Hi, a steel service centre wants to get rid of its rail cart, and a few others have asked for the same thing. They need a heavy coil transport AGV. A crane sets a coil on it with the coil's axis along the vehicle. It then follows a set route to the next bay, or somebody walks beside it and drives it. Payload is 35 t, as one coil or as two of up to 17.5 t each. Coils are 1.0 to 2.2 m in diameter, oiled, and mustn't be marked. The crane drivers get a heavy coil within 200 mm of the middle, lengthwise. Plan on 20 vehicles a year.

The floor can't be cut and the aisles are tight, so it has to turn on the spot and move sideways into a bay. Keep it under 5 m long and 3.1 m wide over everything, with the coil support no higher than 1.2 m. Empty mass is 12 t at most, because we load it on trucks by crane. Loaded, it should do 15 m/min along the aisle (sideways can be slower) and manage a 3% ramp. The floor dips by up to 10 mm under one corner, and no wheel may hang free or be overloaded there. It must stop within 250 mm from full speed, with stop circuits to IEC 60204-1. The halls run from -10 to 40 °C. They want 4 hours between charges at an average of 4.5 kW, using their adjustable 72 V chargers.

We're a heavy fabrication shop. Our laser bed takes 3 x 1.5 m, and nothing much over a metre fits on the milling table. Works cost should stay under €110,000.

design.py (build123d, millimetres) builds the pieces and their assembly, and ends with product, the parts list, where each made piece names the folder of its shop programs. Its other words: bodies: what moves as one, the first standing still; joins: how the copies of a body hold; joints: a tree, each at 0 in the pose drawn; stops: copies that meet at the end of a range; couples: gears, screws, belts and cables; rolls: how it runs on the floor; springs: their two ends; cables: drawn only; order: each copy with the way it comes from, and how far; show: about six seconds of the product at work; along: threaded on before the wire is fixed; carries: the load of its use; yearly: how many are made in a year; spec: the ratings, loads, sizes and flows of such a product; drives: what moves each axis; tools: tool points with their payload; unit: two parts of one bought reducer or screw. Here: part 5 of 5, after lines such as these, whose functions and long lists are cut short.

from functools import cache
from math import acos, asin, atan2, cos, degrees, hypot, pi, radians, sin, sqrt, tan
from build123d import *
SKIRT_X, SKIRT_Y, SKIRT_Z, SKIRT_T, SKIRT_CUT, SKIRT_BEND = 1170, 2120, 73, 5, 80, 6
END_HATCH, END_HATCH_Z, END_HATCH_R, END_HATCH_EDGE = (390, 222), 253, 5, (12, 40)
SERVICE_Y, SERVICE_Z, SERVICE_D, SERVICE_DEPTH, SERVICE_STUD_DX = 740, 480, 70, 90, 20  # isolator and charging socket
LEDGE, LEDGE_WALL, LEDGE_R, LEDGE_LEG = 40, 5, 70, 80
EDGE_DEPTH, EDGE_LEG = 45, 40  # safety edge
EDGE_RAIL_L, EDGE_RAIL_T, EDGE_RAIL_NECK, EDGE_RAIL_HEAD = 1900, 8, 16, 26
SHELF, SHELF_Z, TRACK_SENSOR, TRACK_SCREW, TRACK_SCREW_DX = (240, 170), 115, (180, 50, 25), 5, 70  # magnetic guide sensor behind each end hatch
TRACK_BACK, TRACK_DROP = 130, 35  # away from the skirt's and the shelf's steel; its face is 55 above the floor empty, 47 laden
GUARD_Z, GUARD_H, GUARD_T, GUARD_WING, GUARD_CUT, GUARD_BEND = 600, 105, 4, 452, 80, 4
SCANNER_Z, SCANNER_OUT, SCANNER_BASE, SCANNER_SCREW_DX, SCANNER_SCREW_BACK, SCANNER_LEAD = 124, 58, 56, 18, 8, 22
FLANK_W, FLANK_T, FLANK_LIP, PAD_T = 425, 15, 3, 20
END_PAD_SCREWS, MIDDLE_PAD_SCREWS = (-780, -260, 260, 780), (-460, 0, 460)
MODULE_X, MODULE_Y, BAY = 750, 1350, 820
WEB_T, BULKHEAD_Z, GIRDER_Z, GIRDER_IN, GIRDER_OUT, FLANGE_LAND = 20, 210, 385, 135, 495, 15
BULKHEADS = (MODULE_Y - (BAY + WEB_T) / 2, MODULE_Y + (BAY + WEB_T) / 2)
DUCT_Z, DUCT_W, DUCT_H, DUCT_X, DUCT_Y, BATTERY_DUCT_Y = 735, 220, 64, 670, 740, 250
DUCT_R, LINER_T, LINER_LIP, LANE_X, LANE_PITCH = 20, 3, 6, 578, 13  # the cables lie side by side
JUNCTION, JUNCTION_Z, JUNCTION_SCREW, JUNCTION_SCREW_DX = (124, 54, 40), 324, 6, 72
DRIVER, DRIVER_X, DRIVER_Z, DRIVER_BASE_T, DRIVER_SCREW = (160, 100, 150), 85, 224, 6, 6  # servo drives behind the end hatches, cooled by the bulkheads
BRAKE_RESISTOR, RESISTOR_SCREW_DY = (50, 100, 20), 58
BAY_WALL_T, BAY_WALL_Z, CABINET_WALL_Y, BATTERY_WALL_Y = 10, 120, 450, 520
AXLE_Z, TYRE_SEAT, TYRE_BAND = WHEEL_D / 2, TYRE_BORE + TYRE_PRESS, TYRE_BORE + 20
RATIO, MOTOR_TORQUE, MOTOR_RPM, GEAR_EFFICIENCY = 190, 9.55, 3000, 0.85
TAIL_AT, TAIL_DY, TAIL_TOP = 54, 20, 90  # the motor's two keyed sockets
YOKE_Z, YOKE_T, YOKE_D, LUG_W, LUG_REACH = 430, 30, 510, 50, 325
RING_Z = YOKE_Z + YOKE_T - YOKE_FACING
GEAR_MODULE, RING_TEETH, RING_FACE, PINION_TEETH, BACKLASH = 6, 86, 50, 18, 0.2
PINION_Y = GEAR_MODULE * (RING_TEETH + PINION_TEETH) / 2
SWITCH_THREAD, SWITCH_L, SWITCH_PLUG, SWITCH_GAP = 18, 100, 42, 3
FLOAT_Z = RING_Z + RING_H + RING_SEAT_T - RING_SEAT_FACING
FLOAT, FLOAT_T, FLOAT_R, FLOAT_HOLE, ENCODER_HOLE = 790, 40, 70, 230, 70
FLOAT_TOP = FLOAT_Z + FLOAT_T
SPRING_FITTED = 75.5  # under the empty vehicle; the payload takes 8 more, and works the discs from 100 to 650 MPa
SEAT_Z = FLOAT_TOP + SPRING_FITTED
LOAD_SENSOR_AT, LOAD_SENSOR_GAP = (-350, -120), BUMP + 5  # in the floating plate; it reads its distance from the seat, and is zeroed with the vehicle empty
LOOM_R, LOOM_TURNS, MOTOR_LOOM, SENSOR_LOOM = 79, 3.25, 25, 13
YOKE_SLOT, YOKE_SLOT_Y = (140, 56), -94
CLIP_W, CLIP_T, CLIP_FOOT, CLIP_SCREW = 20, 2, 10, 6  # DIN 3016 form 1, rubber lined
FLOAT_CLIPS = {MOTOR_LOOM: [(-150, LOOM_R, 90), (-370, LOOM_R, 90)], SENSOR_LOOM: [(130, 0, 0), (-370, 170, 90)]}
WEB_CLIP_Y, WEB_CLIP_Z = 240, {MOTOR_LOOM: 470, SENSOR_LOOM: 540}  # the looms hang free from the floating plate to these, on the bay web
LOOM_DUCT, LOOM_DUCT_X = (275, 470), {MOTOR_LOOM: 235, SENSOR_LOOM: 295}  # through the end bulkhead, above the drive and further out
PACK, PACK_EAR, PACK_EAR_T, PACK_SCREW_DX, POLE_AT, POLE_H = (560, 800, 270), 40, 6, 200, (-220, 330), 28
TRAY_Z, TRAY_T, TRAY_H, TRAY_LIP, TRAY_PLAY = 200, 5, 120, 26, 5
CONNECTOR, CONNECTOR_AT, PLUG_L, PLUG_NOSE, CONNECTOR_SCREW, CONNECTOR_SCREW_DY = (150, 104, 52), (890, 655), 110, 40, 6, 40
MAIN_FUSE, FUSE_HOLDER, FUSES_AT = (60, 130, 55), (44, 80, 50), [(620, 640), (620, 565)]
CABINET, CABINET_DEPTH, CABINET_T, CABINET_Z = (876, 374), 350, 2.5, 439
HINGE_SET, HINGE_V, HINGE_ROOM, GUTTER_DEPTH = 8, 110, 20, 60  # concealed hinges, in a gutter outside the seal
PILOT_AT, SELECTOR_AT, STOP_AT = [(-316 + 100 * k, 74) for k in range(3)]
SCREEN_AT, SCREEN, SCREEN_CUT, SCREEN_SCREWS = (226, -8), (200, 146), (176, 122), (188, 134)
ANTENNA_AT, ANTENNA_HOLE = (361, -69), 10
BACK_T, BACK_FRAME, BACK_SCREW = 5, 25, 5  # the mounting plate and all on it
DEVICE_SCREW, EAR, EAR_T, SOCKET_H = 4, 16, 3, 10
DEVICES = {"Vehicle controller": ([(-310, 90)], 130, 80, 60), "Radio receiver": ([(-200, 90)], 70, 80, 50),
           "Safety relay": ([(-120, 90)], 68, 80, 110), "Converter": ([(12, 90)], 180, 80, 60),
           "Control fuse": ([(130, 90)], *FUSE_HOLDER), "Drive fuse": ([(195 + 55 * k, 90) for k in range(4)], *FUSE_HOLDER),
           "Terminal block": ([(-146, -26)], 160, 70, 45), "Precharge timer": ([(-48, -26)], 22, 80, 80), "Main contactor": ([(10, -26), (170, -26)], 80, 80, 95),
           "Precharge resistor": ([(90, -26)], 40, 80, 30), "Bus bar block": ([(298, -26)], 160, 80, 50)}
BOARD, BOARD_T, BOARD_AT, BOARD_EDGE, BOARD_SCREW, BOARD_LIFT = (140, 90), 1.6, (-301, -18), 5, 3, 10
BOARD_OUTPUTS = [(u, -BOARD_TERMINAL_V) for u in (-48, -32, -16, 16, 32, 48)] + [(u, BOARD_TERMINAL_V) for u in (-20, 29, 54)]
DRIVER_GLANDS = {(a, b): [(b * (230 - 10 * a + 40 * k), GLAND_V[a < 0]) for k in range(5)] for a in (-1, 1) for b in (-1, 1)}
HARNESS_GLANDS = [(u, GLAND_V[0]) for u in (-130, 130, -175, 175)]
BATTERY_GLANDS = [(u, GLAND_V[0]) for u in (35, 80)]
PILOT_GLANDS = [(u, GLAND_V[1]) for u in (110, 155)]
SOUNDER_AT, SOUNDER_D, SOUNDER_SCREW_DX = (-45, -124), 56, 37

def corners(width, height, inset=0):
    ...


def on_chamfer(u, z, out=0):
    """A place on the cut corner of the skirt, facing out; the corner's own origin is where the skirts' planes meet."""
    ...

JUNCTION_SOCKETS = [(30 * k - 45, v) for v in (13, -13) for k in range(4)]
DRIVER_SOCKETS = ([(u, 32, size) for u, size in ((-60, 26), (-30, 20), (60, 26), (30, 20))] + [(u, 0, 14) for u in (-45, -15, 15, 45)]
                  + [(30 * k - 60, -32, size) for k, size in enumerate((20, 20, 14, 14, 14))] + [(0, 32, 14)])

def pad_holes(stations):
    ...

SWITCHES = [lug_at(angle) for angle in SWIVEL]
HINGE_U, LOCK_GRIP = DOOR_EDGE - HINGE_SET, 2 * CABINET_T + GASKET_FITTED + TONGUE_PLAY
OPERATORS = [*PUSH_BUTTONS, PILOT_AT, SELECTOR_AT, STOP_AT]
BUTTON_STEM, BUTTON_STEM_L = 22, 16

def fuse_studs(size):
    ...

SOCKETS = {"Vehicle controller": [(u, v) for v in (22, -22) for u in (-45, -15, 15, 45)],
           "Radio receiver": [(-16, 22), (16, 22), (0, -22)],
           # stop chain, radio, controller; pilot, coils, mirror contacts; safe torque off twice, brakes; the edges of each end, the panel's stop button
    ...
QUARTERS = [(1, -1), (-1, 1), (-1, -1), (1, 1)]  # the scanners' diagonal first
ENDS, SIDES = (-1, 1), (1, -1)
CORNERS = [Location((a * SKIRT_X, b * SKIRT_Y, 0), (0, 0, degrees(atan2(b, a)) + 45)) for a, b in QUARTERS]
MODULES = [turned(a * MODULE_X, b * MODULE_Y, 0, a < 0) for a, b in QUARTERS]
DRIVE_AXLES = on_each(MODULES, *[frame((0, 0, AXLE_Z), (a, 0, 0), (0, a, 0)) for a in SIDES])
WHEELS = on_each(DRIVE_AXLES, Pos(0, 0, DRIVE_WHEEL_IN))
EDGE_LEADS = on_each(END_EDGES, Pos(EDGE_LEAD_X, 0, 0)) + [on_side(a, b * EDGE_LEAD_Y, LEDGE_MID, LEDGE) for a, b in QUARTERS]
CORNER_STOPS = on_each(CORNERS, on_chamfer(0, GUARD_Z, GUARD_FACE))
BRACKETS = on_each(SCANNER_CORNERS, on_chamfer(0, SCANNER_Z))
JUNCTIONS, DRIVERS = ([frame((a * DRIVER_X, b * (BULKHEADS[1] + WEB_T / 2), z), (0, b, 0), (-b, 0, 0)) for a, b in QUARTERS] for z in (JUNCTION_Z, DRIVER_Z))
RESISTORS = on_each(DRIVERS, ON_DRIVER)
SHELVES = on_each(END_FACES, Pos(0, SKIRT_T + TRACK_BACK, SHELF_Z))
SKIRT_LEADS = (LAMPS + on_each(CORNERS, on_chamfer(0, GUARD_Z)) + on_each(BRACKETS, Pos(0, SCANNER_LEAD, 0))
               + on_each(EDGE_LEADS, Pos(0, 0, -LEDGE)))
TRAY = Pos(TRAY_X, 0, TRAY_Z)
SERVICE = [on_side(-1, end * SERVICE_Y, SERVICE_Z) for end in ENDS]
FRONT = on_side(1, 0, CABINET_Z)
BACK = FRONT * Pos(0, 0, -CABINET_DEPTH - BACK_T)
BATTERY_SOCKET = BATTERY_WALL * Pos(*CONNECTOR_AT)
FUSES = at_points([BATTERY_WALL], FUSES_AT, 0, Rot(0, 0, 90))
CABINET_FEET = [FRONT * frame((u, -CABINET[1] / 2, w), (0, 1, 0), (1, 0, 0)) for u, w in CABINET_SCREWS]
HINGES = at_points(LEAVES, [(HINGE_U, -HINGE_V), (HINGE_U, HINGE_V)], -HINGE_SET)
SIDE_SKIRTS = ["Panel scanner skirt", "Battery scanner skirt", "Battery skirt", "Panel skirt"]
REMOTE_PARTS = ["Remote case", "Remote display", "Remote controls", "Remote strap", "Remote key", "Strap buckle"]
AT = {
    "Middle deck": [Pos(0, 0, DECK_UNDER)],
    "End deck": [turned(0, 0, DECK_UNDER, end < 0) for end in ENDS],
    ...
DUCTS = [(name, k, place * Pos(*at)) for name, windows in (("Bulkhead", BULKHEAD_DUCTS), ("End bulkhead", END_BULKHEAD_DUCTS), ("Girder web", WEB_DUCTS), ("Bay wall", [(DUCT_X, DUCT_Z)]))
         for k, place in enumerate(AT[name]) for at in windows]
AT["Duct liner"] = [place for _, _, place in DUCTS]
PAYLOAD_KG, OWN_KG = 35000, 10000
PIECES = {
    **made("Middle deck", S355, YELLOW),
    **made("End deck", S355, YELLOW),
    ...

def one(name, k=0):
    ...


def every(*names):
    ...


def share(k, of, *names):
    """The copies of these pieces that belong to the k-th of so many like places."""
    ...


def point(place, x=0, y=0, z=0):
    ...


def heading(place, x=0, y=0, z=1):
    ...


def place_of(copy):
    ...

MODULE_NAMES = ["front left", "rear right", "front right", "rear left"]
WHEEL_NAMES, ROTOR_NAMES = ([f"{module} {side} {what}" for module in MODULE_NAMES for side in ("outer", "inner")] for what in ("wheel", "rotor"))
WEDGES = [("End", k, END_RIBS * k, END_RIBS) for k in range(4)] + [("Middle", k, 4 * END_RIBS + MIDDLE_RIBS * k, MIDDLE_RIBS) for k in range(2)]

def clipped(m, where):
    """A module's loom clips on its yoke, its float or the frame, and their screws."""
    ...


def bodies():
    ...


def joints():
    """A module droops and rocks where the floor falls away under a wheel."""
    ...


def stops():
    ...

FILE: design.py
def joins():
    """All welds are MAG fillet or butt welds; those along skirts, ledge and saddle walls are stitched."""
    found = {}

    def join(how, first, *others):
        found.update({frozenset((first, other)): [first, other, how] for other in others})

    for q, (a, b) in enumerate(QUARTERS):
        end, side = ENDS.index(b), SIDES.index(a)
        deck, inner, outer, webs = one("End deck", end), one("Bulkhead", end), one("End bulkhead", end), share(side, 2, "Girder web")
        bay, ribs = ("Panel" if a > 0 else "Battery"), share(q, 4, "Seat rib")
        skirt, end_skirt, end_rim, side_rim = one(SIDE_SKIRTS[q]), one("End skirt", end), one("End rim", end), one(f"{bay} rim")
        join("weld", deck, "Middle deck-1", inner, outer, skirt, end_skirt, end_rim, side_rim, *share(q, 4, "Bay web", "Seat rib", "Nose web"))
        join("weld", "Middle deck-1", *webs, one("Bay wall", q), one(f"{bay} header"), skirt, side_rim)
        join("weld", inner, *webs, one("Girder flange", side), one("Bay web", q), one("Module seat", q), *ribs)
        join("weld", outer, one("Bay web", q), one("Module seat", q), *ribs, *share(q, 4, "Nose web"))
        for web in webs:
            join("weld", web, one("Girder flange", side), *share(side, 2, "Girder diaphragm"))
        join("weld", webs[0], *every("Centre diaphragm"))
        join("weld", one("Module seat", q), one("Bay web", q), ribs[1], *share(q, 4, "Bump stop"))
        for k in (2 * q, 2 * q + 1):
            join("weld", one("Bridge bar", k), inner if abs(point(AT["Bridge bar"][k])[1]) < MODULE_Y else outer)
        join("weld", one("Bay wall", q), webs[1], one("Slide rail", q))
        join("weld", one("Lifting boss", q), deck, ribs[1], skirt, side_rim)
        posts = share(q, 4, "Guard post")
        on_the_end = [post for post in posts if abs(heading(place_of(post))[1]) > 0.5]
        join("weld", skirt, inner, outer, end_skirt, one(f"{bay} header"), one("Side hatch frame", q), one("Filler jamb" if a > 0 else "Battery jamb", end),
             one("Side soffit", side), one("Side ledge", side), *[post for post in posts if post not in on_the_end])
        join("weld", end_skirt, one("End hatch frame", end), one("End soffit", end), one("End ledge", end), one("Sensor shelf", end), *share(q, 4, "Nose web"), *on_the_end)
        join("weld", one("Filler sill" if a > 0 else "Battery sill"), skirt, one("Side ledge", side))
        join("weld", end_rim, side_rim, one("Rim backing", end), one("End soffit", end))
        join("weld", side_rim, one("Side soffit", side))
        join("weld", one("Ledge corner", q), one("End ledge", end), one("Side ledge", side))
        join("weld", one("Corner guard", q), one("Stop collar", q))
        join("glue", one("Safety edge corner", q), one("Ledge corner", q), one("End safety edge", end), one("Side safety edge", q))
        join("glue", one("Lead sleeve", len(ENDS) + q), one("Side ledge", side))
        if q < 2:
            join("weld", one("Scanner hood", q), skirt, end_skirt)
    for k, place in enumerate(SKIRT_LEADS):  # a grommet is squeezed in and holds by its lips
        (x, y, _), end_on = point(place), abs(heading(place)[1]) > 0.5
        quarter = QUARTERS.index((1 if x > 0 else -1, 1 if y > 0 else -1))
        join("press", one("Grommet", k), one("End skirt", y > 0) if end_on else one(SIDE_SKIRTS[quarter]))
    for k in range(len(SHELVES)):
        join("press", one("Grommet", len(SKIRT_LEADS) + k), one("Sensor shelf", k))
        join("glue", one("Lead sleeve", k), one("End ledge", k))
    for k, (name, plate, _) in enumerate(DUCTS):
        join("glue", one("Duct liner", k), one(name, plate))
    for size, k, first, count in WEDGES:
        ribs, walls = [one("Saddle rib", first + i) for i in range(count)], [one(f"{size} outer wall", k), one(f"{size} inner wall", k)]
        join("weld", one(f"{size} saddle base", k), *ribs, *walls)
        join("weld", walls[0], *ribs)
        join("weld", one(f"{size} flank", k), *walls, ribs[0], ribs[-1])
        join("glue", one(f"{size} pad", k), one(f"{size} flank", k))
    for m in range(4):
        join("glue", one("Loom sleeve", m), one("Ring seat", m))
        join("weld", one("Yoke plate", m), *share(m, 4, "Yoke cheek", "Loom core"))
        join("weld", one("Floating plate", m), *share(m, 4, "Ring seat", "Swivel stop", "Guide sleeve"))  # the sleeves on a jig with four mandrels
        for i in range(4 * m, 4 * m + 4):
            join("press", one("Guide sleeve", i), *share(i, 16, "Guide bush"))
        for end, bush in zip(share(m, 4, "Drive rocker end"), share(m, 4, "Rocker bush")):
            join("weld", end, *share(m, 4, "Drive rocker side"))
            join("press", bush, end)
    for w in range(8):
        join("press", one("Tyre band", w), one("Wheel core", w))
    join("weld", "Battery tray-1", *every("Tray wall", "Fork pocket"), *every("Weld nut")[len(CABINET_FEET):])
    join("press", "Battery plug-1", "Battery socket-1")  # its contact springs grip it
    join("weld", "Cabinet shell-1", "Cabinet roof-1", "Cabinet front-1", "Cabinet back frame-1", "Door stop-1", *every("Hinge gutter"), *every("Hinge bracket"), *every("Weld nut")[:len(CABINET_FEET)])
    join("weld", "Cabinet roof-1", "Cabinet front-1", "Door stop-1", *every("Hinge gutter"))
    join("weld", "Cabinet front-1", "Drip rail-1")
    join("weld", "Door stop-1", *every("Hinge gutter"))
    join("glue", "Door stop-1", "Door gasket-1")
    join("weld", "Cabinet door-1", *share(0, 2, "Hinge leaf"))
    join("weld", "Button panel-1", *share(1, 2, "Hinge leaf"), "Catch strip-1")  # the strip by spot welds
    join("glue", "Button panel-1", *every("Legend plate"))
    join("rests", "Remote case-1", "End deck-1")
    return list(found.values())


# ---------------------------------------------------------------- order of assembly

UP, DOWN = [0, 0, 1], [0, 0, -1]


def put(copies, way=None, travel=None):
    return [{"put": copies, **({"from": way, "travel": travel} if way else {})}]


def each(copies, travel, local=(0, 0, 1)):
    """Steps that bring each copy in along an axis of its own; those that come the same way share a step."""
    ways = {}
    for copy in copies:
        ways.setdefault(tuple(heading(place_of(copy), *local)), []).append(copy)
    return [step for way, some in ways.items() for step in put(some, list(way), travel)]


def unit(copies, travel, local=(0, 0, 1)):
    """The parts of one bought unit, which go in together."""
    return put(copies, heading(place_of(copies[0]), *local), travel)


def group(name, steps, way, travel):
    return [{"group": name, "steps": steps}, *put([f"@{name}"], way, travel)]


def frame_steps():
    """The frame is welded with its deck on the floor."""
    steps = put(["Middle deck-1"]) + each(every("End deck"), 100, (0, 1, 0))
    for name in ("Bulkhead", "End bulkhead", "Girder web", "Girder diaphragm", "Centre diaphragm", "Bay wall", "Girder flange", "Bay web", "Seat rib", "Lifting boss"):
        steps += put(every(name), DOWN, 700)
    for q in range(4):
        steps += group(f"seat {q + 1}", put([one("Module seat", q)]) + put(share(q, 4, "Bump stop"), DOWN, 80), DOWN, 700)
    steps += put(every("Nose web"), DOWN, 700) + put(every("Slide rail", "Bridge bar"), DOWN, 300)
    steps += put(every("Panel skirt", "Panel scanner skirt"), [1, 0, 0], 150) + put(every("Battery skirt", "Battery scanner skirt"), [-1, 0, 0], 150) + each(every("End skirt"), 250, (0, -1, 0))
    steps += each(every("Panel header", "Battery header"), 150) + put(every("Side hatch frame", "End hatch frame", "Filler jamb", "Battery jamb"), DOWN, 620)
    steps += each(every("Filler sill", "Battery sill"), 150) + each(every("Panel rim", "Battery rim"), 60)
    for k in range(2):
        steps += group(f"rim {k + 1}", put([one("End rim", k)]) + each([one("Rim backing", k)], 150, (0, 0, -1)), [0, ENDS[k], 0], 200)
    steps += put(every("End soffit"), DOWN, 620) + put(every("Side soffit"), DOWN, 620) + each(every("End ledge", "Side ledge"), 120)
    steps += put(every("Ledge corner", "Sensor shelf"), DOWN, 90) + each(every("Guard post"), 120) + each(every("Scanner hood"), 250, (1, -1, 0))
    return steps + each(every("Duct liner"), 30, (0, 0, -1)) + each(every("Lead sleeve", "Bump buffer"), 60)


def wheel_steps(w):
    way = heading(WHEELS[w])
    return group(f"wheel {w + 1}", put([one("Wheel core", w)]) + put(share(w, 8, "Tyre band", "Tyre"), way, 220), way, 240) + each(share(w, 8, "Wheel screw, thread lock"), 110)


def rocker_steps(m):
    ends = share(m, 4, "Drive rocker end")
    steps = put(ends[:1]) + put(share(m, 4, "Drive rocker side"), heading(place_of(ends[1])), 60) + each(ends[1:], 60) + each(share(m, 4, "Rocker bush"), 60, (0, 0, -1))
    for w in (2 * m, 2 * m + 1):
        drive = (put(share(w, 8, "Reducer spindle", "Reducer hub", "Reducer sun")) + unit(share(w, 8, "Motor stator", "Motor rotor", "Motor brake", "Motor encoder"), 180, (0, 0, -1))
                 + each(share(w, 8, "Motor screw, thread lock"), 220))
        steps += group(f"wheel drive {w + 1}", drive, heading(DRIVE_AXLES[w]), 130) + each(share(w, 8, "Reducer screw, thread lock"), 270) + wheel_steps(w)
    return steps


def clip_steps(m, where):
    return [step for copies in clipped(m, where) for step in each(copies, 160)]


def module_steps(m):
    """A module is finished on a lifting trolley, with its looms clipped and its disc springs on their posts, and then raised into the frame."""
    name, mine = MODULE_NAMES[m], lambda *names: share(m, 4, *names)
    encoder = (put(mine("Swivel encoder", "Encoder shaft")) + put(mine("Encoder mount"), DOWN, 40) + each(mine("Encoder screw"), 45)
               + put(mine("Encoder pinion"), DOWN, 30) + each(mine("Pinion set screw, thread lock"), 60))
    floating = put(mine("Floating plate")) + put(mine("Ring seat", "Swivel stop", "Guide sleeve"), DOWN, 120) + each(mine("Guide bush"), 150, (0, 0, -1))
    floating += group(f"{name} encoder", encoder, DOWN, 170) + each(mine("Encoder mount screw, thread lock"), 120) + each(mine("Swivel limit switch", "Load sensor", "Loom sleeve"), 130)
    floating += each(mine("Switch nut", "Load sensor nut"), 90)
    steps = put(mine("Yoke plate")) + put(mine("Yoke cheek"), DOWN, 60) + put(mine("Loom core"), UP, 60)
    steps += put(mine("Drive slewing outer ring", "Drive slewing inner ring"), UP, 170) + each(mine("Outer ring screw"), 110) + clip_steps(m, "yoke")
    steps += group(f"{name} float", floating, UP, 400) + each(mine("Inner ring screw"), 170) + clip_steps(m, "float") + group(f"{name} rocker", rocker_steps(m), DOWN, 250)
    steps += each(mine("Rocker pin"), 680) + each(mine("Keeper plate"), 460, (1, 0, 0)) + each(mine("Keeper screw, thread lock", "Grease nipple"), 130)
    steps += put(mine("Guide post"), UP, 450) + put(mine("Guide bridge"), DOWN, 250) + each(mine("Post washer"), 200) + each(mine("Guide post screw, thread lock"), 220)
    steps += put(mine("Disc spring stack"), UP, 130)
    return group(name, steps, DOWN, 700) + each(mine("Bridge screw, thread lock"), 270) + clip_steps(m, "frame")

def cabinet_steps():
    out, back = heading(FRONT), heading(FRONT, z=-1)
    steps = put(["Cabinet front-1"]) + put(["Cabinet shell-1"], back, 30) + put(["Door stop-1"], UP, 400) + put(every("Weld nut")[:len(CABINET_FEET)], UP, 400)
    steps += put(["Drip rail-1"], out, 30) + group("button panel", put(["Button panel-1"]) + put(["Catch strip-1"], back, 10), out, 30) + put(["Cabinet door-1"], out, 30)
    for k in range(len(HINGES)):
        steps += put(share(k, len(HINGES), "Hinge bracket", "Hinge leaf"), back, 380)
    steps += put(every("Hinge gutter"), UP, 400) + put(["Cabinet roof-1"], UP, 30) + put(["Cabinet back frame-1"], back, 30)
    # The gasket is stuck on after welding and painting, with both leaves swung out of its way
    steps += [{**put(["Door gasket-1"], out, 30)[0], "aside": {copy: [100, 0, 0] for copy in every("Cabinet door", "Button panel", "Catch strip", "Hinge leaf")}}]
    steps += put(every("Touch screen", "Screen glass"), out, 50) + put(every("Antenna"), out, 40) + put(every("Door lock", "Lock barrel"), out, 40)
    steps += put(every("Lock tongue"), back, 380) + each(every("Door screw, nylon patch", "Tongue screw, thread lock", "Antenna nut"), 380) + put(every("Legend plate"), out, 10)
    steps += [step for k, cap in enumerate(every("Green button", "Red button")) for step in put([one("Button bezel", k), cap], out, 50)]
    steps += put(every("Selector bezel", "Selector knob"), out, 50) + put(["Pilot lamp-1", one("Emergency stop button", 4)], out, 50) + each(every("Contact block")[4:], 380)
    plate = put(["Mounting plate-1"]) + each(every(*DEVICES, "Board spacer", "Sounder", "Large gland", "Small gland"), 60) + each(every("Device screw, nylon patch"), 160)
    plate += each(["Output board-1"], 150) + each(every("Board screw"), 150)
    steps += group("mounting plate", plate, back, 160) + each(every("Mounting plate screw, thread lock"), 70)
    return group("cabinet", steps, out, 520)


def fitting_steps():
    steps = each(every("Grommet"), 30, (0, 0, -1))
    for k in range(2):
        steps += group(f"guide sensor {k + 1}", put([one("Guide sensor", k)]) + put(share(k, 2, "Guide sensor spacer"), UP, 20), DOWN, 50)
    steps += [{"put": share(k, 2, "Guide sensor screw"), "path": [[0, 0, END_HATCH_Z - SHELF_Z], [0, end * 300, 0]]} for k, end in enumerate(ENDS)]
    for m in range(4):  # in through the end hatches
        drive = put([one("Servo drive", m)]) + each([one("Braking resistor", m)], 30) + each(share(m, 4, "Resistor screw, thread lock"), 40)
        steps += group(f"drive {m + 1}", drive, heading(DRIVERS[m]), 450)
    steps += each(every("Junction box"), 450) + each(every("Junction box screw, thread lock", "Drive screw, thread lock"), 450)
    for k in range(8):
        steps += unit(share(k, 8, "Lamp base", "Lamp lens"), 120)
    steps += each(every("Lamp screw, nylon patch"), 60)
    for q in range(4):
        guard = put([one("Corner guard", q)]) + each([one("Stop collar", q)], 20) + each([one("Emergency stop button", q)], 60) + each([one("Contact block", q)], 60)
        steps += group(f"guard {q + 1}", guard, heading(CORNER_STOPS[q]), 400) + unit(share(q, 4, "Lifting point", "Lifting ring"), 70)
    steps += each(every("Scanner visor", "Fender post"), 200) + each(every("Fender post screw, thread lock"), 60)
    for k in range(2):
        scanner = put([one("Scanner bracket", k)]) + unit(share(k, 2, "Laser scanner", "Scanner window"), 80) + each(share(k, 2, "Scanner screw, thread lock"), 20)
        steps += group(f"scanner {k + 1}", scanner, heading(BRACKETS[k]), 200)
    steps += each(every("Guard screw, thread lock"), 60) + each(every("Bracket screw, thread lock"), 150) + each(every("Scanner fender"), 200, (1, -1, 0))
    steps += each(every("Fender screw, thread lock"), 60) + each(every("Edge rail"), 60) + each(every("Edge rail screw"), 60) + each(every("End safety edge"), 2400, (1, 0, 0))
    steps += [step for q, (_, b) in enumerate(QUARTERS) for step in put([one("Side safety edge", q)], [0, b, 0], 2300)] + put(every("Safety edge corner"), DOWN, 60)
    nuts = every("Weld nut")[len(CABINET_FEET):]
    tray = put(["Battery tray-1"]) + put(every("Tray wall"), UP, 140) + put(every("Fork pocket"), DOWN, 40) + each(nuts, 140)
    tray += put(["Traction battery-1"], UP, 140) + each(every("Battery screw, thread lock"), 320)
    steps += each(every("Battery socket", "Main fuse", "Charge fuse", "Battery isolator", "Charging socket"), 160) + each(every("Socket screw", "Fuse holder screw", "Service screw, thread lock"), 80)
    steps += [{"put": ["Battery plug-1"], "path": [[-PLUG_NOSE - 10, 0, 0], [0, 200, 0], [0, 0, -500]]}] + group("battery", tray, [-1, 0, 0], 800) + each(every("Rail screw, thread lock"), 260)
    steps += group("battery hatch", put(["Battery hatch-1"]) + each(every("Hatch handle"), 20) + each(every("Handle screw, thread lock"), 30), [-1, 0, 0], 120)
    return steps + each(every("Side hatch", "End hatch", "Filler plate"), 120) + each(every("Hatch screw"), 120)


def saddle_steps():
    steps, screw_names = [], every("Pad screw, thread lock")
    for size, k, first, count in WEDGES:
        holes_in_pad = len(pad_holes(END_PAD_SCREWS if size == "End" else MIDDLE_PAD_SCREWS))
        mine, screw_names = screw_names[:holes_in_pad], screw_names[holes_in_pad:]
        wedge = put([one(f"{size} saddle base", k)]) + put([one("Saddle rib", first + i) for i in range(count)], UP, 60)
        wedge += put([one(f"{size} outer wall", k), one(f"{size} inner wall", k)], UP, 220) + put([one(f"{size} flank", k)], UP, 220)
        steps += group(f"{size.lower()} saddle {k + 1}", wedge + each([one(f"{size} pad", k)], 220) + each(mine, 240), UP, 300)
    return steps + each(every("Saddle screw, thread lock"), 300) + put(every(*REMOTE_PARTS), UP, 300)


# ---------------------------------------------------------------- cables

def bends(radius, *way):
    """(body, point, direction) along straight runs with rounded corners. A corner is a point of the frame, or (body, point)."""
    way = [(step[0], Vector(*step[1])) if isinstance(step[0], str) else ("frame", Vector(*step)) for step in way]
    runs = [b - a for (_, a), (_, b) in zip(way, way[1:])]
    room = [run.length * (0.49 if 0 < k < len(runs) - 1 else 0.9) for k, run in enumerate(runs)]
    course = [(*way[0], runs[0])]
    for k, ((body, corner), before, after) in enumerate(zip(way[1:], runs, runs[1:])):
        back = min(radius * tan(radians(before.get_angle(after)) / 2), *room[k:k + 2])
        course += [(body, corner - before.normalized() * back, before), (body, corner + after.normalized() * back, after)] if back > 1 else [(body, corner, after)]
    return [(body, at, run.normalized()) for body, at, run in course + [(*way[-1], runs[-1])]]


def laid(size, colour, course):
    return {"d": size, "finish": f"{colour} rubber", "through": [[body, [round(v, 1) for v in at], [round(v, 3) for v in run]] for body, at, run in course]}


def cable(size, colour, *way):
    """A cable along straight runs, bent at four diameters."""
    return laid(size, colour, bends(4 * size, *way))


def socket(name, k=0, copy=0):
    """Where a plug of the cabinet lies: (u, v, w), w from the mounting plate."""
    (u, v), (du, dv) = DEVICES[name][0][copy], SOCKETS[name][k]
    return u + du, v + dv, DEVICES[name][3] + SOCKET_H


def board_terminal(k):
    return BOARD_AT[0] + BOARD_OUTPUTS[k][0], BOARD_AT[1] + BOARD_OUTPUTS[k][1], BOARD_LIFT + BOARD_T + 10


def inside(size, colour, start, end, level):
    """A wire of the cabinet between two plugs, looped out to a level in front of them."""
    return cable(size, colour, point(BACK, *start), point(BACK, *start[:2], level), point(BACK, *end[:2], level), point(BACK, *end))


def outward(start, gland, level, lane):
    """From a plug through a gland, and up to the ducts under the deck."""
    _, y, z = point(BACK, *gland)
    return [point(BACK, *start), point(BACK, *start[:2], level), point(BACK, *gland, level), (lane, y, z), (lane, y, DUCT_Z)]


def lane_of(k):
    """Across the ducts: the far side's harness and drive leads, then the near side's drive leads and harness."""
    return LANE_X + LANE_PITCH * k


def from_socket(place, u, v, face, lane, level):
    """From a socket behind an end hatch, sideways in front of its outer neighbours and under the nose webs, and up to a duct."""
    x = point(place, u)[0]
    _, y, z = out = point(place, u, v, face + SOCKET_H + 45 + 0.45 * (DRIVER_X + DRIVER[0] / 2 - abs(x)))
    return [point(place, u, v, face + SOCKET_H), out, *[(lane if x > 0 else -lane, y, height) for height in (z, level)]]


def from_driver(m, k, lane, level):
    return from_socket(DRIVERS[m], *DRIVER_SOCKETS[k][:2], DRIVER[2], lane, level)


def loom_course(m, loom, *corners_on_float):
    """Over the floating plate and through its clips, in a free bend to the clip on the bay web, and through the end bulkhead."""
    (a, b), (x, y, _), lift = QUARTERS[m], FLOAT_CLIPS[loom][-1], loom / 2 + CLIP_T
    on_float = [(f"{MODULE_NAMES[m]} float", point(MODULES[m], *at, FLOAT_TOP + lift)) for at in (*corners_on_float, (x - 100, y))]
    on_web = [(a * (GIRDER_IN + WEB_T / 2 + lift), b * (MODULE_Y + WEB_CLIP_Y + dy), WEB_CLIP_Z[loom]) for dy in (-90, 35)]
    return bends(2 * loom, *on_float, *on_web, *[(a * LOOM_DUCT_X[loom], b * (BULKHEADS[1] + dy), LOOM_DUCT[1]) for dy in (-45, 20)])


def loom_coil(m):
    """The motors' loom, up through the yoke's slot and clip and round the core."""
    foot, top, steps = YOKE_Z + YOKE_T + MOTOR_LOOM / 2 + CLIP_T, FLOAT_TOP + MOTOR_LOOM / 2 + CLIP_T, round(8 * LOOM_TURNS)
    polar = [(-180, -YOKE_SLOT_Y, YOKE_Z - 60), (-135, -YOKE_SLOT_Y, YOKE_Z - 35), (-90, -YOKE_SLOT_Y, YOKE_Z + YOKE_T / 2), (-45, LOOM_R + 8, foot + 2)]
    polar += [(45 * k, LOOM_R, foot + (top - foot) * k / steps) for k in range(steps + 1)]
    spots = [Vector(point(MODULES[m] * Rot(0, 0, turn), radius, 0, z)) for turn, radius, z in polar]
    return [(f"{MODULE_NAMES[m]} {'yoke' if 2 * at.Z < foot + top else 'float'}", at, (after - before).normalized()) for before, at, after in zip(spots, spots[1:], spots[2:])]


def loom_lead(m, k, size, colour, tail, course, aside, above):
    """From its own plug into a loom, along that so far from its middle, and on to the k-th socket of the module's drive."""
    rights = [run.cross(Vector(UP)).normalized() for _, _, run in course]
    strand = [(body, at + right * aside + right.cross(run) * above, run) for (body, at, run), right in zip(course, rights)]
    (body, first, way_in), (_, last, way_out) = strand[0], strand[-1]
    lane = abs(last.X + 2.5 * rights[-1].X * aside) + 1.5 * above  # the leads fan out behind the bulkhead
    start = bends(4 * size, *tail, (body, first - way_in * 4 * size), (body, first))
    end = bends(4 * size, tuple(last), tuple(last + way_out * 30), *reversed(from_driver(m, k, lane, last.Z)))
    return laid(size, colour, start[:-1] + strand + end[1:])


def module_cables(m):
    """All are plugged in behind the end hatch, so that a module comes out with its own looms."""
    found, name, place, outer = [], MODULE_NAMES[m], MODULES[m], QUARTERS[m][0] * QUARTERS[m][1]
    on = lambda body, *spots: [(f"{name} {body}", point(place, *at)) for at in spots]
    course, low = loom_coil(m) + loom_course(m, MOTOR_LOOM, (0, LOOM_R)), YOKE_Z - 65
    for k, (size, colour, way, side) in enumerate([(*lead, side) for side in SIDES for lead in ((12, "orange", -1), (8, "green", 1))]):
        x, y, level = side * TAIL_AT, side * way * TAIL_DY, low + 20 * side
        tail = on("rocker", (x, y, AXLE_Z + TAIL_TOP), (x, y, level)) + on("yoke", (-70 - 6 * way, 85 + 8 * way, level)) * (side > 0)  # the outer motor's leads cross the pin
        found.append(loom_lead(m, k, size, colour, tail, course, *((0, 6 * side) if way < 0 else (8 * side, 0))))
    (near, _, _), (_, far, _) = FLOAT_CLIPS[SENSOR_LOOM]
    rising = lambda x, y, z: on("float", (x, y, z), (x, y, z + 25))
    whole = loom_course(m, SENSOR_LOOM, (near, -40), (near, far))
    hanging = on("float", *[(*LOAD_SENSOR_AT, SEAT_Z - LOAD_SENSOR_GAP - SWITCH_L - SWITCH_PLUG - drop) for drop in (0, 40)]) + [point(place, -FLOAT / 2 - 130, -outer * 40, RING_Z)]
    sensors = [(rising(0, PINION_Y - 14, FLOAT_Z + 62), loom_course(m, SENSOR_LOOM, (-near, far))),
               *[(rising(x, y, RING_Z + SWITCH_GAP + SWITCH_L + SWITCH_PLUG), whole) for x, y in SWITCHES], (hanging, [at for at in whole if at[0] == "frame"][1:])]
    found += [loom_lead(m, k, 5, "black", *way, *at) for k, (way, at) in enumerate(zip(sensors, corners(5.2, 5.2)), 4)]
    (_, length, height), (u, v, _), out = BRAKE_RESISTOR, DRIVER_SOCKETS[-1], DRIVER[2] + SOCKET_H + 40
    return found + [cable(6, "grey", *[point(RESISTORS[m], 20, y, height - 6) for y in (length / 2, out - DRIVER[2] / 2)], *[point(DRIVERS[m], u, v, z) for z in (out, DRIVER[2] + SOCKET_H)])]


def driver_cables(m):
    """From the cabinet to a servo drive; those of the far side cross the girders."""
    found, (a, b) = [], QUARTERS[m]
    leads = [(9, "red", socket("Drive fuse", 0, m)), (9, "black", socket("Bus bar block", 9 - m)), (6, "yellow", socket("Safety relay", 6 + m % 2)),
             (7, "violet", socket("Vehicle controller", 4 + m)), (5, "blue", board_terminal(2 + m))]
    for k, ((size, colour, start), gland) in enumerate(zip(leads, DRIVER_GLANDS[a, b])):
        lane = lane_of(k + (1 if a < 0 else 6))
        crossing = [(x, b * (DUCT_Y + lane - DUCT_X), DUCT_Z) for x in (lane, -lane)] if a < 0 else []
        found.append(cable(size, colour, *outward(start, gland, 170 + 10 * k + 14 * m, lane), *crossing, *reversed(from_driver(m, 8 + k, lane, DUCT_Z))))
    return found


def corner_cables(q):
    (a, b), corner = QUARTERS[q], CORNERS[q]
    plug = lambda k, lane=760, level=None: from_socket(JUNCTIONS[q], *JUNCTION_SOCKETS[k], JUNCTION[2], lane, level)[:4 if level else 3]
    to_edge = lambda k, lead: cable(5, "black", *plug(k), point(lead, z=-130), point(lead, z=EDGE_RAIL_T))
    lane, gland = lane_of(0 if a < 0 else 11), HARNESS_GLANDS[2 * (a > 0) + (b > 0)]
    crossing = [(x, b * (DUCT_Y + lane - DUCT_X), DUCT_Z) for x in (lane, -lane)] if a < 0 else []
    found = [cable(11, "grey", *outward(socket("Terminal block", 6 + q), gland, 170 + 12 * q, lane), *crossing, *reversed(plug(3, lane, DUCT_Z)))]
    found += [cable(5, "black", *plug(k), point(place_of(lamp), z=-90), point(place_of(lamp))) for k, lamp in enumerate(share(q, 4, "Lamp base"))]
    found += [cable(6, "yellow", *plug(2), point(corner * on_chamfer(0, GUARD_Z, -90)), point(CORNER_STOPS[q], z=-BUTTON_STEM_L)), to_edge(4, EDGE_LEADS[len(ENDS) + q])]
    if q < 2:
        return found + [to_edge(5, EDGE_LEADS[q]), cable(6, "black", *plug(6), *[point(BRACKETS[q], 0, SCANNER_LEAD, z) for z in (-110, SCANNER_OUT - SCANNER_BASE / 2)])]
    shelf, (start, out, _) = SHELVES[b > 0], plug(7)
    return found + [cable(5, "violet", start, out, point(shelf, z=out[2] - SHELF_Z), point(shelf, z=-TRACK_DROP))]


def battery_cables():
    """Plus lies on the lower contact of the battery's plug and socket, minus on the upper, the auxiliary contacts between them."""
    length, _, height = CONNECTOR
    pole = lambda end, up: [point(TRAY, POLE_AT[0], end * POLE_AT[1], TRAY_T + PACK[2] + POLE_H + z) for z in (0, up)]
    plug = lambda side: [point(BATTERY_SOCKET, length / 2 + PLUG_L + out, side * 24, height / 2) for out in (70, 0)]
    back = lambda side, dz=0: [point(BATTERY_SOCKET, -length / 2 - out, side * 24, height / 2 + dz) for out in (0, 85)]
    fuse = lambda k, end: [point(FUSES[k], *fuse_studs(size)[end], size[2] + SOCKET_H + out) for size in [(MAIN_FUSE, FUSE_HOLDER)[k]] for out in (0, 110)]
    service = lambda k, side: [point(SERVICE[k], side * SERVICE_STUD_DX, 0, z) for z in (-230, -SERVICE_DEPTH)]
    wall = lambda end, x: [(x, end * y, DUCT_Z) for y in (BATTERY_WALL_Y - 130, BATTERY_WALL_Y + 80)]
    cabinet = lambda start, gland, y: [(640, y, DUCT_Z), (640, y, 520), *reversed(outward(start, gland, 170, 640)[:4])]
    return [cable(14, "red", *pole(-1, 80), (-1145, -390, 631), *plug(-1)),
            cable(14, "black", *pole(1, 110), (-1145, -300, 679), *plug(1)),
            cable(6, "violet", *pole(0, 90), (-1145, -350, 655), *plug(0)),
            cable(14, "red", *back(-1), (-780, -380, 560), *reversed(fuse(0, 0))),
            cable(14, "red", *fuse(0, 1), (-600, -345, DUCT_Z), wall(-1, -600)[1], (-800, -680, 600), *service(0, -1)),
            cable(14, "red", *reversed(service(0, 1)), (-860, -700, 640), *reversed(wall(-1, -740)), (-740, -BATTERY_DUCT_Y, DUCT_Z),
                  *cabinet(socket("Main contactor", 0), BATTERY_GLANDS[0], -BATTERY_DUCT_Y)),
            cable(14, "black", *back(1), (-730, -380, 690), (-730, BATTERY_DUCT_Y, DUCT_Z), *cabinet(socket("Bus bar block", 5), BATTERY_GLANDS[1], BATTERY_DUCT_Y)),
            cable(6, "violet", *back(0), (-700, -380, 690), (-700, BATTERY_DUCT_Y - 40, DUCT_Z), *cabinet(socket("Vehicle controller", 0), PILOT_GLANDS[0], BATTERY_DUCT_Y - 40)),
            cable(10, "red", *reversed(service(0, 1)), (-830, -690, 620), *reversed(wall(-1, -670)), (-670, -300, 640), *reversed(fuse(1, 0))),
            cable(10, "red", *fuse(1, 1), (-650, -220, 660), *wall(1, -650), (-800, 680, 600), *service(1, -1)),
            cable(10, "black", *back(1, 14), (-750, -380, 670), *wall(1, -720), (-860, 700, 600), *service(1, 1)),
            cable(5, "yellow", point(SERVICE[1], z=20 - SERVICE_DEPTH), service(1, 0)[0], (-830, 690, 620), *reversed(wall(1, -685)), (-685, BATTERY_DUCT_Y + 40, DUCT_Z),
                  *cabinet(socket("Safety relay", 3), PILOT_GLANDS[1], BATTERY_DUCT_Y + 40))]


def cabinet_cables():
    face = CABINET_DEPTH + BACK_T
    first, second = (lambda k, copy=copy: socket("Main contactor", k, copy) for copy in (0, 1))
    found = [inside(14, "red", first(1), second(0), 165), inside(14, "red", second(1), socket("Bus bar block", 4), 165),
             inside(3, "red", first(1), socket("Precharge resistor", 0), 125), inside(3, "red", socket("Precharge resistor", 1), second(1), 125),
             inside(4, "red", first(0), socket("Control fuse", 0), 135), inside(4, "red", socket("Control fuse", 1), socket("Converter", 0), 100),
             inside(4, "black", socket("Bus bar block", 5), socket("Converter", 0), 130), inside(8, "grey", socket("Converter", 1), socket("Terminal block", 5), 140),
             inside(6, "yellow", socket("Safety relay", 0), socket("Terminal block", 4), 150), inside(5, "yellow", socket("Safety relay", 1), socket("Radio receiver", 1), 150),
             inside(5, "violet", socket("Safety relay", 2), socket("Vehicle controller", 0), 160), inside(5, "blue", socket("Terminal block", 1), socket("Vehicle controller", 3), 110),
             inside(5, "blue", socket("Radio receiver", 2), socket("Vehicle controller", 2), 100), inside(5, "blue", socket("Terminal block", 2), board_terminal(6), 100),
             inside(6, "grey", socket("Vehicle controller", 1), board_terminal(7), 110), inside(6, "blue", socket("Safety relay", 8), board_terminal(8), 155),
             inside(5, "blue", board_terminal(6), socket("Safety relay", 8), 145), inside(4, "blue", board_terminal(0), socket("Terminal block", 0), 90),
             cable(4, "blue", *outward(board_terminal(1), SOUNDER_AT, 90, 0)[:3], point(BACK, *SOUNDER_AT, -BACK_T))]
    found += [inside(4, "yellow", socket("Safety relay", 4), first(2), 145), inside(4, "yellow", socket("Safety relay", 4), socket("Precharge timer", 0), 150),
              inside(4, "yellow", socket("Precharge timer", 1), second(2), 140)]
    found += [inside(4, "yellow", socket("Safety relay", 5), contactor(3), level) for contactor, level in ((first, 145), (second, 155))]
    found += [inside(6, "yellow", socket("Terminal block", 10 + k), socket("Safety relay", 9 + k), 165 + 8 * k) for k in range(2)]
    found += [inside(9, "red", socket("Bus bar block", m), socket("Drive fuse", 1, m), 110 + 12 * m) for m in range(4)]
    for k, (u, v) in enumerate(OPERATORS):  # a loop hangs beside the hinges, and lets the button panel swing open
        stop, near, far = (u, v) == STOP_AT, -60 - 4 * k, 190 - 4 * k
        target = socket("Safety relay", 11) if stop else socket("Vehicle controller", 1)
        on_panel = [("button panel", point(FRONT, *at)) for at in ((u, v, -BUTTON_STEM_L), (u, v, near), (110 - HINGE_U, -HINGE_V, near))]
        found.append(cable(4, "yellow" if stop else "blue", *on_panel, point(BACK, 150 - HINGE_U, -HINGE_V - 5, far), point(BACK, *target[:2], far), point(BACK, *target)))
    for size, (u, v), depth, target in ((6, SCREEN_AT, 32, socket("Vehicle controller", 3)), (4, ANTENNA_AT, 12, socket("Radio receiver", 0))):
        found.append(cable(size, "black", ("door", point(FRONT, u, v, -depth)), ("door", point(FRONT, u, v, -70)), ("door", point(FRONT, HINGE_U - 70, v + 70, -70)),
                           point(BACK, HINGE_U - 60, 140, face - 90), point(BACK, *target[:2], face - 90), point(BACK, *target)))
    return found


WHEEL_TORQUE = round(MOTOR_TORQUE * RATIO * GEAR_EFFICIENCY, -1)


def steered(angle):
    return {f"{name} swivel": angle for name in MODULE_NAMES}


product = {
    "name": "35 t steel coil transport AGV",
    "yearly": 20,
    "pieces": PIECES,
    "bodies": bodies(),
    "joins": joins(),
    "joints": joints(),
    "stops": stops(),
    "couples": [{"follows": rotor, "drive": wheel, "ratio": -RATIO, "between": [one("Reducer sun", w), one("Reducer hub", w)], "unit": True}
                for w, (rotor, wheel) in enumerate(zip(ROTOR_NAMES, WHEEL_NAMES))]
               + [{"follows": f"{name} pinion", "drive": f"{name} swivel", "ratio": -RING_TEETH / PINION_TEETH, "between": [one("Encoder pinion", m), one("Drive slewing outer ring", m)]}
                  for m, name in enumerate(MODULE_NAMES)],
    "springs": [{"copy": one("Disc spring stack", k), "from": ["frame", point(place)], "to": [f"{MODULE_NAMES[k // 4]} float", point(place, z=SPRING_FITTED)]}
                for k, place in enumerate(AT["Disc spring stack"])],
    # A module has no steering motor: its two wheels swivel it by running against each other, which takes 1700 N m each laden and standing.
    # The rated torque lasts to half speed; above that the power is constant. Laden on a slope of 3% a wheel needs 550 N m.
    "drives": [{"joint": name, "by": [one("Motor stator", w), one("Motor rotor", w)], "rated": WHEEL_TORQUE, "peak": 2 * WHEEL_TORQUE, "speed": round(6 * MOTOR_RPM / RATIO), "brake": True}
               for w, name in enumerate(WHEEL_NAMES)],
    "rolls": {"along": [0, -1, 0], "wheels": [[name, one("Tyre", w)] for w, name in enumerate(WHEEL_NAMES)]},
    # Load chart: 35 t with its centre within 270 of the middle, 17.5 t on each end saddle, or 21 t on one of them; that is 6.5 t a wheel at most, 6.8 t on a slope of 3%.
    # The springs then stand 10 short of the buffers. Over 27 t on the two modules of one end, or 14.4 t on any one, the load sensors make the controller sound and refuse to travel.
    "tools": [{"on": "Middle pad-1", "at": point(AT["Middle pad"][0], FLANK_W / 2, 0, PAD_T), "payload_kg": PAYLOAD_KG}],
    "carries": [{"on": every("Middle pad"), "newtons": round(PAYLOAD_KG * 9.81)}],
    # 72 V rail, both poles insulated from the frame: battery, 314 Ah -> plug -> 250 A main fuse -> isolator -> two contactors in series -> bus bars, 70 mm2 leads; 200 A lasting.
    #   Each module has a two-axis servo drive, fed from the bus bars through its own 63 A fuse on 16 mm2 leads. A motor takes 25 A lasting and 50 A peak on
    #   4 mm2 cores (orange); the green lead serves its encoder and brake. Black leads bring the swivel encoder, two limit switches and the load sensor to the drive.
    #   The precharge resistor bridges only the second contactor, whose coil is fed through the timer: it closes 2 s after the first, and drops with it.
    #   47 ohm on the four links' 8.8 mF take 0.41 s, and the drives' logic runs on 24 V, so the bus is then within 1 V of the battery.
    #   Each drive's chopper holds its link at 88 V with the braking resistor on its top (grey, 40 A), should the battery drop out while the motors run above 1500 rpm.
    #   The 125 A charging socket is fed from behind the isolator through a 100 A fuse, on 25 mm2 leads. Its pilot contacts (yellow) inhibit travel at the safety relay.
    #   A 10 A control fuse ahead of the contactors feeds the converter. The battery's management reports to the controller by CAN (violet).
    #   While the pack is below 0 degrees C the controller refuses to travel, because braking would charge it.
    # 24 V rail: converter, 20 A -> fused terminal block -> controller, receiver, safety relay, touch screen, output board and the four corner harnesses; 11 A in all.
    #   Output board: lamps and sounder on the lasting supply; eight brakes (0.8 A each, blue, by way of the drives) on a supply that the safety relay cuts.
    #   Controller: CAN and 24 V logic supply (violet) to each drive; blue leads to the panel's buttons.
    #   Corner harness (grey) -> junction box -> two lamps, the stop button and a side safety edge; at two corners also the scanner and an end safety edge, at the other two a guide sensor.
    # Stop chain (yellow): five stop buttons, scanners, radio stop and six safety edges, each on an 8k2 input of its own -> safety relay. Stop category 1 of IEC 60204-1:
    #   its instant output makes the drives brake into the battery at 0.5 m/s2, which takes 0.7 s and 111 mm from 20 m/min. After 1 s it gives safe torque off on two channels
    #   to each drive, cuts the brakes' supply and opens both contactors; their mirror contacts must have closed before it resets.
    #   The scanners' warning field slows the vehicle to 6 m/min, from which it stops in 13 mm of the safety edge's 26. Laden, it travels sideways at 12 m/min at most.
    #   If the power fails the spring brakes stop it in 33 mm: a resistor takes 0.9 kJ at most, and the leading modules rise 17 of their 20 at most, a wheel then bearing 9.8 t for a moment.
    # The red and black 72 V leads are single cores; every other cable holds its own return.
    "cables": battery_cables() + cabinet_cables() + [lead for q in range(4) for lead in driver_cables(q) + module_cables(q) + corner_cables(q)],
    "order": frame_steps() + [step for m in range(4) for step in module_steps(m)] + cabinet_steps() + fitting_steps() + saddle_steps(),
    "show": [{"move": steered(90), "seconds": 1.2}, {"move": steered(0), "seconds": 1.2},
             {"move": {"roll": 2000}, "light": True, "seconds": 2}, {"move": {"roll": 0}, "seconds": 2}],
    # The eight motors give 12 kW; watts is the mean over a shift
    "spec": {"size": [2 * (SKIRT_Y + LEDGE + EDGE_DEPTH), None, None], "grams": OWN_KG * 1000, "volts": 72, "watts": 4500, "run_hours": 4, "celsius": [-10, 40]},
}
